Teaching, research and quality laboratories need a reusable 1000 mL glass bottle with a screw cap, in which media, buffers and reagents can be mixed, sterilised, stored and poured. Users fill it against an approximate scale, sometimes with hot media, and lift it full with one hand. After pouring, no drop should run down the outside. It is washed upside down over a jet and wiped with 70% ethanol or bleach. It is not a pressure or vacuum vessel: in steam it always stands with its cap loosened.

Laboratories already own filter tops, dispensers and spare caps, and the bottle must accept them. Nothing that touches the sample may shed or swell.

It is a middle-priced product, bought in tens and expected to last for years. We make 1,000,000 a year. The maker is a laboratory-glass works with its own moulding shop. It can pay for long-lived tools, but it has no labour for finishing pieces by hand.

| Item | Target or limit |
|---|---|
| Fill | 1000 mL, with at least 100 mL of air space |
| Body width | at most 115 mm |
| Height, closed | at most 260 mm |
| Empty mass, complete | at most 700 g |
| Scale | every 100 mL up to 900 mL, each within 20 mL |
| Neck | GL45 × 4 to DIN 168-1, bore 30 ±0.3 mm |
| Closing | leak-tight upside down at 3 N m or less |
| Opening | cap off within 4 turns |
| Steam | 121 °C for 15 minutes, vented by at most one turn |
| Cold storage | −20 °C, closed, contents not frozen |
| Stability | stands on a 10° slope, empty or full |

The designer's answer:

**What the bottle has to bear**

Full, the bottle weighs about 16 N: 1 kg of water and some 0.6 kg of bottle. Upside down, the cap holds back at most 230 mm of water, or 0.02 bar. These loads are small. Heat is the harder case. The glass takes hot media and steam, and whatever plastic touches it grows far more than it does.

The glass is borosilicate 3.3. It expands by 3.3 millionths per kelvin against about 9 for soda-lime, so the same temperature step stresses it about a third as much. It also bears ethanol and bleach.

**A body that fits the shelf and the hand**

A round body blows evenly and has no corners to thin out or trap residue. I make it 101 mm across. A 90 mm body would be easier to hold, but with the same wall its inside area falls from 6820 to 5310 mm². The bottle would grow by about 40 mm to some 270 mm, over the height limit. A 115 mm body would be shorter, but a full bottle that wide is hard to lift with one hand.

The wall is 3.9 mm and the base 5 mm. A 5 mm wall would add about 90 g in the cylinder alone and break the mass limit.

The base is pushed up by 7 mm, so the bottle stands on a narrow ring about 77 mm across and does not rock on a bulging centre. On a 10° slope it tips only if its centre of mass is above 38.5 / tan 10° = 218 mm. Empty or full, that centre lies below half the 230 mm height, so there is ample margin.

The main shoulder slopes at 35° from the axis, steep enough to drain when the bottle stands inverted. A slight ridge at 155 to 157 mm marks the 1000 mL level. The space above it holds about 120 mL to the brim.

**A scale that does not weaken the glass**

Engraved lines would start cracks. The nine lines are therefore enamel, fired onto an unbroken wall. Their spacing follows from the bore of the body: 100,000 / (π × 46.6²) = 14.7 mm. The first stands at 23.5 mm, where the bottle holds about 103 mL, and the others carry the same 3 mL excess.

**Sealing on a mouth that is never ground**

The bore may vary by 0.15 mm a side, and nobody will grind it. I weigh three seals:

- A soft liner tolerates the variation, but it adds a second plastic or rubber to the sample's surroundings and a piece to lose.
- A straight plug pressed in by 0.25 mm a side would really be pressed by anything from 0.10 to 0.40 mm.
- A conical lip lets the cap turn until it is tight, whatever the bore.

I choose the cone, at 25° to the axis. It wedges against the 1.2 mm rounding of the mouth. A press of 0.25 mm needs 0.25 / tan 25° = 0.54 mm of travel, which is the last 48° of turning. The widest bore needs only 0.32 mm more.

A seat ring in the cap stands 0.7 mm above the rim. It stays clear in normal use and guards the lip against overtightening.

**A cap that turns, stays and vents**

The 4 mm pitch is given. I engage 14 mm of thread, so the cap is off after 3.5 turns. The lead angle is about 1.7°, well below the friction angle of polypropylene on glass, so the cap stays where it is left.

Half a turn lifts it by 2 mm. The first 0.54 mm releases the lip and the rest opens a gap of at least 1.46 × sin 25° = 0.6 mm. Heat and thread play reduce that to an estimated 0.35 mm. Gas leaves over the rim and along the thread.

The cap is medical polypropylene, which bears steam at 121 °C and the cleaning liquids. It is 54 mm across and 25 mm high. At 2.5 N m, two opposite fingers must each carry 2.5 / 0.052 = 48 N. On a smooth wet cap with friction of 0.3 that means squeezing with 160 N, so 38 ribs take the load instead.

**Pouring without a drip**

Water wets glass and follows a glass rim down the neck. A thin polypropylene edge sheds it. A ring inside the bore would occupy the face where the cap and other GL45 tops seal, so the ring clips round the outside of the lip.

Its flared edge is 41.8 mm across when fitted, which lets the cap's thread crests, at least 42.3 mm, pass over it. The edge lies inside the neck thread, but a falling stream clears that thread at any tilt above about 15°. A full bottle has to tilt much further before it pours.

The collar is 0.3 mm a side smaller than the 38.6 mm glass lip, a stretch of 1.6%. Four lugs catch under the lip, and a nose rests on the rim's rounded edge and fills it, so that drops run back. The foot stays 0.5 mm above the glass ledge, where a thumbnail can lift it for washing.

**Made by the million**

The bottle is blown in a split iron mould. A neck ring and plunger form the thread, lip and bore, so no surface needs grinding. This asks for round sections, generous radii and a coarse thread. The given bore and thread leave the neck about 6 mm thick at the thread's root, thicker than the wall, and annealing must suit it. The enamel is screen-printed and fired in a second lehr.

The cap is injection-moulded with 1° of draft, through a gate sunk in a roof dimple. Its threaded core unscrews. Twelve pockets in the lower rim hold the cap against turning meanwhile, and they core out the thick band.

The ring is also injection-moulded. Its undercuts are about 0.25 mm in a 19 mm radius, shallow enough to strip off the core. A gate all round the foot leaves no weld line in the stretched hoop. How the tool or a machine cuts it off, without handwork, has to be worked out.

No parts are bought in. Only glass, enamel and coloured resin are.

**Putting it together**

1. Inspect the annealed and printed bottle. All firing is finished before any plastic goes on.
2. Press the ring down over the lip, flare upward, until the lugs snap and the nose lands.
3. Screw on the cap to 2.5 N m.
4. Test samples upside down and pack.

**Check against the brief**

| Target | Verdict |
|---|---|
| 1000 mL and air space | met: about 120 mL above the fill, at least 100 asked |
| Width | met: 101 mm of 115 |
| Height | met: 230 mm of 260 |
| Mass | met: about 620 g of 700 |
| Scale within 20 mL | met as drawn, 3 mL over; spread of the blown wall to be tested |
| GL45 neck, 30 mm bore | met in nominal size; bore to be gauged |
| Tight at 3 N m or less | to be tested; 2.5 N m intended |
| Off within 4 turns | met: 3.5 |
| Steam, vented within one turn | to be tested; vent opens at half a turn |
| −20 °C, closed | to be tested; the lip shrinks by about 0.09 mm of its 0.25 mm press |
| 10° slope | met against tipping; sliding on a wet surface to be tested |
| Hot filling and drip-free pouring | to be tested, once the ring's press is settled |
| Tops and caps already owned | to be tried; the ring stands 1 mm above the rim, and a wide flat liner may land on it |
| No shedding or swelling | not shown; the reagents must be listed, as some solvents swell polypropylene |
| Years of use | to be tested with repeated steam and washing |
| One-hand lift | to be tested with wet hands, at 16 N |

The ring's grip is the weak spot. Polypropylene grows by about 0.15 mm per metre and kelvin, so at 121 °C the collar gains 0.29 mm and barely keeps its press. With lip and ring both at their loose limits, the press is gone near 75 °C. Relaxation of the stretched plastic takes off more. The lugs then have to hold the ring, which isn't shown yet, and liquid can creep behind it. A tighter collar would be harder to remove for washing, but this stays open: before release, the collar's press must grow to at least 0.45 mm a side, as a closer lip tolerance alone would leave almost none at 121 °C. Once off, the ring is also a small loose piece that can be lost.

The seat ring can also land if a user tightens far beyond 3 N m. The torque then no longer goes into the seal.

design.py (build123d, millimetres) builds the pieces and their assembly, and ends with product, the parts list, where each made piece names the folder of its shop programs. Its other words: bodies: what moves as one, the first standing still; joints: a tree, each at 0 in the pose drawn; after: joints that move first; holds_by: the pair that keeps a setting, or hand, or load; flexible: thin and springy; stops: copies that meet at the end of a range; order: each copy with the way it comes from, and how far; show: about six seconds of the product at work; comes_out: pulls right out; yearly: how many are made in a year; spec: the ratings, loads, sizes and flows of such a product.

FILE: design.py
from math import cos, degrees, pi, radians, sin, tan

from build123d import *


# Thread of neck and cap: GL45 x 4 to DIN 168-1
# The neck is 44.7 and the cap 45.3, and a loosened cap vents through that play; both stand plain at 45
THREAD_R, ROOT_R, PITCH = 22.5, 21, 4
THREAD_FROM, THREAD_TO = 206, 220

# Bottle
BODY_R, BOTTLE_H, WALL, HEEL = 50.5, 225, 3.9, 12
PUSH_UP, PUSH_UP_R, PUSH_UP_ROUND, FOOT_R, FOOT_ROUND, BASE_T = 7, 22, 40, 36, 10, 5
SHOULDER_Z, SHOULDER_ROUND, SHOULDER_SLOPE = 145, 25, tan(radians(35))
RIDGE_R, RIDGE_Z, RIDGE_H = 45, 155, 2  # the ridge lies at about the 1000 mL level
WAIST_R, WAIST_ROUND, THROAT_ROUND = 22, 10, 14
SEAM_Z, SEAM_STEP = 193, 0.3  # where the neck mould meets the body mould
BEAD_R, BEAD_Z, BEAD_BELOW, BEAD_ABOVE, BEAD_ROUND = 25.5, 198, 2, 5, 1.5
BORE_R, MOUTH_ROUND = 15, 1.2  # GL45 bore, formed by the plunger and gauged to 30 +-0.3
LIP_R, LIP_ROUND, GROOVE_R, LEDGE_Z = 19.3, 0.6, 18.9, 221.5  # seat of the pouring ring, formed by the neck mould to 38.6 +-0.2
CATCH_FROM, CATCH_TO = 1.1, 2.4  # ramp under the lip, measured from the ledge

# Scale, 100 to 900 mL: lines of fired enamel on the unbroken wall, since engraved ones would start cracks
LINES, LINE_ML, FIRST_LINE_Z, SCALE_ANGLE = 9, 100, 23.5, -85
LINE_L, LINE_W, ENAMEL_T = 26, 0.9, 0.1
TOP_LINE_IN = 0.1  # the top line lies where the shoulder begins
LINE_STEP = LINE_ML * 1000 / (pi * (BODY_R - WALL) ** 2)
LINE_ARC = degrees(LINE_L / BODY_R)
SCALE = [(BODY_R - (TOP_LINE_IN if k == LINES - 1 else 0), FIRST_LINE_Z + k * LINE_STEP) for k in range(LINES)]

# Screw cap
CAP_Z, CAP_H, CAP_ROUND, BAND_R, BAND_H, DRAFT_ANGLE = 205, 25, 2.5, 27, 5.5, 1
RIBS, RIB_R, RIB_ROUND, FLUTE_R, FLUTE_DEPTH = 38, 26, 0.8, 1.6, 1
ROOF, LEAD_IN, CAP_THREAD_TO = 2, 0.5, 18
SEAT_R, SEAT_W, SEAT_GAP, ROOT_ROUND = 17, 1.2, 0.7, 0.5
SEAL_L, SEAL_TIP, SEAL_ANGLE, SEAL_PRESS = 1.8, 0.35, radians(25), 0.25
POCKETS, POCKET_R, POCKET_W, POCKET_ARC, POCKET_DEPTH = 12, 24.8, 1.6, 22, 3.5
DIMPLE_R, DIMPLE_FLAT_R, DIMPLE_DEPTH, GATE_R = 3, 2, 0.5, 0.7
DRAFT = tan(radians(DRAFT_ANGLE))
CEILING, RIM_Z = CAP_H - ROOF, BOTTLE_H - CAP_Z

# Pouring ring
RING_Z, RING_H, RING_WALL = 222, 4, 0.5  # its foot stands a thumbnail above the ledge
RING_PRESS, FOOT_T, FOOT_H = 0.3, 0.35, 0.5  # the press outlasts the ring's growth up to 121 C
NOSE, NOSE_LAND = 0.25, 0.15  # fills the rounded edge of the rim, so that drops run back
LUGS, LUG_L, LUG_H, LUG_ROOT, LUG_FROM, LUG_Z, LUG_TO = 4, 6.4, 0.25, 0.1, 0.3, 1.1, 2.1
FLARE_R, FLARE_H, FLARE_LAND = 20.6, 1.1, 0.2  # 41.8 across when fitted, inside the 42.3 crests of the cap's thread
COLLAR_R = LIP_R - RING_PRESS

# Half sections of the glass from the axis to the rim: (r, z), or (r, z, radius of that corner)
BOTTLE_OUTSIDE = [
    (0, PUSH_UP), (PUSH_UP_R, PUSH_UP, PUSH_UP_ROUND), (FOOT_R, 0, FOOT_ROUND), (BODY_R, 0, HEEL),
    (BODY_R, SHOULDER_Z, SHOULDER_ROUND), (RIDGE_R, RIDGE_Z, 3), (RIDGE_R, RIDGE_Z + RIDGE_H, 3),  # wall and ridge
    (WAIST_R + SEAM_STEP, RIDGE_Z + RIDGE_H + (RIDGE_R - WAIST_R - SEAM_STEP) / SHOULDER_SLOPE, WAIST_ROUND),  # shoulder
    (WAIST_R + SEAM_STEP, SEAM_Z, 0.5), (WAIST_R, SEAM_Z + 2 * SEAM_STEP, 1.5),  # seam
    (WAIST_R, BEAD_Z - BEAD_BELOW, BEAD_ROUND), (BEAD_R, BEAD_Z, BEAD_ROUND), (ROOT_R, BEAD_Z + BEAD_ABOVE, BEAD_ROUND),  # bead
    (ROOT_R, THREAD_FROM - 1, 1), (THREAD_R, THREAD_FROM), (THREAD_R, THREAD_TO), (ROOT_R, LEDGE_Z, 0.5),  # GL45 thread
    (GROOVE_R, LEDGE_Z, 0.4), (GROOVE_R, LEDGE_Z + CATCH_FROM), (LIP_R, LEDGE_Z + CATCH_TO), (LIP_R, BOTTLE_H, LIP_ROUND)]  # lip
BOTTLE_INSIDE = [
    (0, PUSH_UP + BASE_T), (PUSH_UP_R + 1, PUSH_UP + BASE_T, PUSH_UP_ROUND + BASE_T),  # floor
    (FOOT_R + 1, BASE_T, FOOT_ROUND - BASE_T), (BODY_R - WALL, BASE_T, HEEL - WALL),  # heel
    (BODY_R - WALL, SHOULDER_Z, SHOULDER_ROUND), (RIDGE_R - WALL, RIDGE_Z + RIDGE_H / 2, SHOULDER_ROUND),  # wall
    (BORE_R, RIDGE_Z + RIDGE_H / 2 + (RIDGE_R - WALL - BORE_R) / SHOULDER_SLOPE, THROAT_ROUND), (BORE_R, BOTTLE_H, MOUTH_ROUND)]  # bore


def half_section(points):
    """A face through (r, z) points in the XZ plane; a third number rounds that corner."""
    with BuildSketch(Plane.XZ) as profile:
        Polygon(*[p[:2] for p in points], align=None)
        for r, z, radius in (p for p in points if len(p) == 3):
            fillet(profile.vertices().sort_by_distance((r, z))[0], radius)
    return profile.sketch


def make_bottle():
    with BuildPart() as bottle:
        revolve(half_section(BOTTLE_OUTSIDE + BOTTLE_INSIDE[::-1]), Axis.Z)
        # scale lines
        with BuildSketch(Plane.XZ.rotated((0, 0, -LINE_ARC / 2))):
            with Locations(*SCALE):
                Rectangle(2 * ENAMEL_T, LINE_W)
        revolve(axis=Axis.Z, revolution_arc=LINE_ARC)
    return bottle.part


def make_screw_cap():
    seal_r, seal_depth = BORE_R + MOUTH_ROUND * (1 - cos(SEAL_ANGLE)) + SEAL_PRESS, MOUTH_ROUND * (1 - sin(SEAL_ANGLE))
    root_r = seal_r + seal_depth * tan(SEAL_ANGLE)
    tip_r, tip_z, seat_z = root_r - SEAL_L * tan(SEAL_ANGLE), RIM_Z - SEAL_L, RIM_Z + SEAT_GAP
    lean = (CEILING - RIM_Z) * DRAFT
    with BuildPart() as cap:
        # ribbed grip, rounded at the top
        with BuildSketch(Plane.XY.offset(BAND_H)) as grip:
            Circle(RIB_R)
            with PolarLocations(RIB_R - FLUTE_DEPTH + FLUTE_R, RIBS):
                Circle(FLUTE_R, mode=Mode.SUBTRACT)
            fillet(grip.vertices(), RIB_ROUND)
        extrude(amount=CAP_H - BAND_H)
        draft(cap.faces().filter_by(GeomType.CYLINDER), Plane.XY.offset(BAND_H), DRAFT_ANGLE)
        revolve(half_section([(0, 0), (BAND_R, 0), (RIB_R, CAP_H, CAP_ROUND), (0, CAP_H)]), Axis.Z, mode=Mode.INTERSECT)
        # smooth band
        revolve(half_section([(0, 0), (BAND_R, 0), (BAND_R - BAND_H * DRAFT, BAND_H, 0.6), (0, BAND_H)]), Axis.Z)
        # room with the GL45 thread, and a swelling under the gate
        revolve(half_section([
            (0, 0), (THREAD_R + LEAD_IN, 0), (THREAD_R, THREAD_FROM - CAP_Z), (THREAD_R, CAP_THREAD_TO),
            (THREAD_R - (CEILING - CAP_THREAD_TO) * DRAFT, CEILING, 1), (DIMPLE_R, CEILING),
            (DIMPLE_FLAT_R, CEILING - DIMPLE_DEPTH), (0, CEILING - DIMPLE_DEPTH)]), Axis.Z, mode=Mode.SUBTRACT)
        # conical lip, drawn free: the closing torque wedges it SEAL_PRESS into the mouth, whatever the bore
        revolve(half_section([
            (tip_r - SEAL_TIP, tip_z, 0.15), (tip_r, tip_z, 0.25), (root_r, RIM_Z), (root_r + lean, CEILING),
            (tip_r - SEAL_TIP - (CEILING - tip_z) * DRAFT, CEILING)]), Axis.Z)
        # seat that guards the lip against overtightening; its gap is the travel left for a wide bore
        revolve(half_section([
            (SEAT_R, seat_z), (SEAT_R + SEAT_W, seat_z), (SEAT_R + SEAT_W + lean, CEILING), (SEAT_R - lean, CEILING)]), Axis.Z)
        ceiling = cap.edges().filter_by_position(Axis.Z, CEILING - 0.01, CEILING + 0.01).filter_by(GeomType.CIRCLE)
        fillet([edge for edge in ceiling if DIMPLE_R + 1 < edge.radius < LIP_R], ROOT_ROUND)
        # dimple round the gate
        revolve(half_section([
            (GATE_R + 0.1, CAP_H - DIMPLE_DEPTH), (DIMPLE_FLAT_R, CAP_H - DIMPLE_DEPTH), (DIMPLE_R, CAP_H), (GATE_R, CAP_H)]),
            Axis.Z, mode=Mode.SUBTRACT)
        # pockets that core out the band and hold the cap on the mould's standing plate while the core unscrews
        with BuildSketch():
            with PolarLocations(0, POCKETS):
                SlotArc(Edge.make_circle(POCKET_R, start_angle=0, end_angle=POCKET_ARC), POCKET_W)
        extrude(amount=POCKET_DEPTH, taper=DRAFT_ANGLE, mode=Mode.SUBTRACT)
    return cap.part


def make_pouring_ring():
    """A collar with snap lugs and a flared pouring edge, drawn free: the lip stretches it by RING_PRESS"""
    outer_r, flare_z = COLLAR_R + RING_WALL, RING_H - FLARE_H
    nose_z = BOTTLE_H - RING_Z - LIP_ROUND * (1 - tan(radians(45 / 2)))
    with BuildPart() as ring:
        revolve(half_section([
            (outer_r - FOOT_T, 0), (outer_r, 0), (outer_r + flare_z * DRAFT, flare_z, 0.5),  # foot and wall
            (FLARE_R, RING_H - FLARE_LAND), (FLARE_R, RING_H), (FLARE_R - FLARE_LAND, RING_H),  # flare
            (COLLAR_R - NOSE, nose_z + NOSE + NOSE_LAND), (COLLAR_R - NOSE, nose_z + NOSE), (COLLAR_R, nose_z, LIP_ROUND),  # nose
            (COLLAR_R, FOOT_H)]), Axis.Z)  # lead-in
        # straight lugs that catch under the lip and run out in the bore; the collar bends between them as they pass
        lug = half_section([(COLLAR_R + LUG_ROOT, LUG_FROM), (COLLAR_R + LUG_ROOT, LUG_TO), (COLLAR_R - LUG_H, LUG_Z, 0.3)])
        for place in PolarLocations(0, LUGS):
            extrude(place * lug, amount=LUG_L / 2, both=True)
    return ring.part


if __name__ == "__main__":
    assembly = Compound(children=[
        Location((0, 0, 0), (0, 0, SCALE_ANGLE)) * make_bottle(),  # Bottle-1
        Location((0, 0, RING_Z)) * make_pouring_ring(),  # Pouring ring-1
        Location((0, 0, CAP_Z)) * make_screw_cap(),  # Screw cap-1
    ])

NECK_THREAD = {"male": True, "d": 2 * THREAD_R, "pitch": PITCH, "from": [0, 0, THREAD_FROM], "to": [0, 0, THREAD_TO]}
CAP_THREAD = {"male": False, "d": 2 * THREAD_R, "pitch": PITCH, "from": [0, 0, THREAD_FROM - CAP_Z], "to": [0, 0, CAP_THREAD_TO]}
CAP_VENTS, CAP_OFF = 180, 360 * (THREAD_TO - THREAD_FROM) / PITCH
CAP_SEALS = 360 * SEAL_PRESS / tan(SEAL_ANGLE) / PITCH  # the lip meets the mouth
CAP_ON_NECK, RING_ON_LIP = ["Screw cap-1", "Bottle-1"], ["Pouring ring-1", "Bottle-1"]
TURN_CAP = {"joint": "cap", "grip": "Screw cap-1", "at": [RIB_R, 0, CAP_Z + 14], "hold": "Bottle-1", "by": [CAP_ON_NECK], "source": "worked"}
MOVE_RING = {"joint": "ring", "grip": "Pouring ring-1", "at": [FLARE_R, 0, RING_Z + RING_H - FLARE_LAND], "hold": "Bottle-1", "by": [RING_ON_LIP], "source": "worked"}
HOLD_CAP = {"mate": "GL45 neck", "grip": "Screw cap-1", "at": TURN_CAP["at"], "hold": "Bottle-1", "source": "worked"}
HOLD_BOTTLE = {"grip": "Bottle-1", "at": [BODY_R, 0, 90], "source": "worked"}

product = {
    "name": "1000 mL GL45 laboratory bottle with screw cap",
    "yearly": 1000000,
    "pieces": {
        "Bottle": {"folder": "bottle", "material": "borosilicate glass 3.3", "finish": "clear", "threads": [NECK_THREAD]},
        "Pouring ring": {"folder": "pouring_ring", "material": "PP medical", "finish": "#2030c8 plastic", "flexible": True},
        "Screw cap": {"folder": "screw_cap", "material": "PP medical", "finish": "#2030c8 plastic", "threads": [CAP_THREAD]},
    },
    "bodies": {"bottle": ["Bottle-1"], "ring": ["Pouring ring-1"], "cap": ["Screw cap-1"]},
    "joints": [
        {"name": "cap", "type": "screw", "on": "bottle", "moves": "cap", "at": [0, 0, CAP_Z], "axis": [0, 0, 1],
         "pitch": PITCH, "range": [0, CAP_OFF], "comes_out": True, "holds_by": CAP_ON_NECK},
        # a snap: the ring's lugs catch under the glass lip, and its nose stops on the rim's edge
        {"name": "ring", "type": "slide", "on": "bottle", "moves": "ring", "at": [0, 0, RING_Z], "axis": [0, 0, 1],
         "range": [0, RING_H], "after": {"cap": CAP_OFF}, "comes_out": True, "holds_by": RING_ON_LIP},
    ],
    "stops": [{"joint": "cap", "at": 0, "between": CAP_ON_NECK}, {"joint": "ring", "at": 0, "between": RING_ON_LIP}],
    "order": [
        {"put": ["Bottle-1"]},
        {"put": ["Pouring ring-1"], "from": [0, 0, 1], "travel": 10},
        {"put": ["Screw cap-1"], "from": [0, 0, 1], "travel": 30},
    ],
    "show": [{"move": {"cap": CAP_VENTS}, "seconds": 1}, {"move": {"cap": CAP_OFF}, "seconds": 2.5}, {"move": {"cap": 0}, "seconds": 2.5}],
    "spec": {
        "size": [2 * BODY_R, 2 * BODY_R, CAP_Z + CAP_H], "grams": 620,
        "mates": [["Bottle-1", "GL45 neck"], ["Screw cap-1", "GL45 cap"]],
        "wetted": ["Bottle-1", "Screw cap-1", "Pouring ring-1"],
        "meets": ["water", "ethanol", "bleach", "autoclave"], "range_c": [-40, 140],  # heated only with the cap loosened
        "loads": [{"joint": "cap", "newton_metres": 3}],
        "flows": [{"of": "water", "bar": 0.02, "in": [0, 0, 200], "out": [0, 30, 215], "open": {"cap": CAP_OFF}, "shut": {"cap": 0}}],
        "acts": [
            # opening torques are those of a cap whose PP has relaxed in storage
            {"act": "screw cap open", "from": 0, "to": CAP_OFF, **TURN_CAP, "curve": [[0, 1400], [25, 600], [CAP_SEALS, 20], [CAP_OFF, 10]]},
            {"act": "lift the cap off", "from": 0, "to": 20, **HOLD_CAP, "curve": [[0, 0.14], [20, 0.14]]},
            # the full bottle moves freely in the hand: the curves give its weight against height and against tilt
            {"act": "lift", "mate": "bench", "from": 0, "to": 100, **HOLD_BOTTLE, "curve": [[0, 0], [1, 16], [100, 16]]},
            {"act": "pour", "mate": "beaker", "from": 0, "to": 130, **HOLD_BOTTLE, "curve": [[0, 16], [65, 16], [75, 14.5], [90, 9.5], [105, 6.5], [130, 6.5]]},
            {"act": "set the cap on", "from": 20, "to": 0, **HOLD_CAP, "curve": [[20, -0.14], [0, -0.14]]},
            {"act": "screw cap close", "from": CAP_OFF, "to": 0, **TURN_CAP, "curve": [[CAP_OFF, 10], [CAP_SEALS, 20], [25, 1000], [0, 2500]]},
            {"act": "loosen the cap to vent", "from": 0, "to": CAP_VENTS, **TURN_CAP, "curve": [[0, 1400], [25, 600], [CAP_SEALS, 20], [CAP_VENTS, 10]]},
            # a hand works the ring over the lip from one side, with about a quarter of the force of this straight move
            {"act": "pry the pouring ring off", "from": 0, "to": RING_H, **MOVE_RING, "curve": [[0, 75], [0.4, 75], [1, 40], [1.6, 0], [RING_H, 0]]},
            {"act": "press the pouring ring on", "from": RING_H, "to": 0, **MOVE_RING, "curve": [[RING_H, 0], [2.8, 0], [2.2, 50], [1.6, 80], [0.4, 65], [0, 70]]},
        ],
    },
}
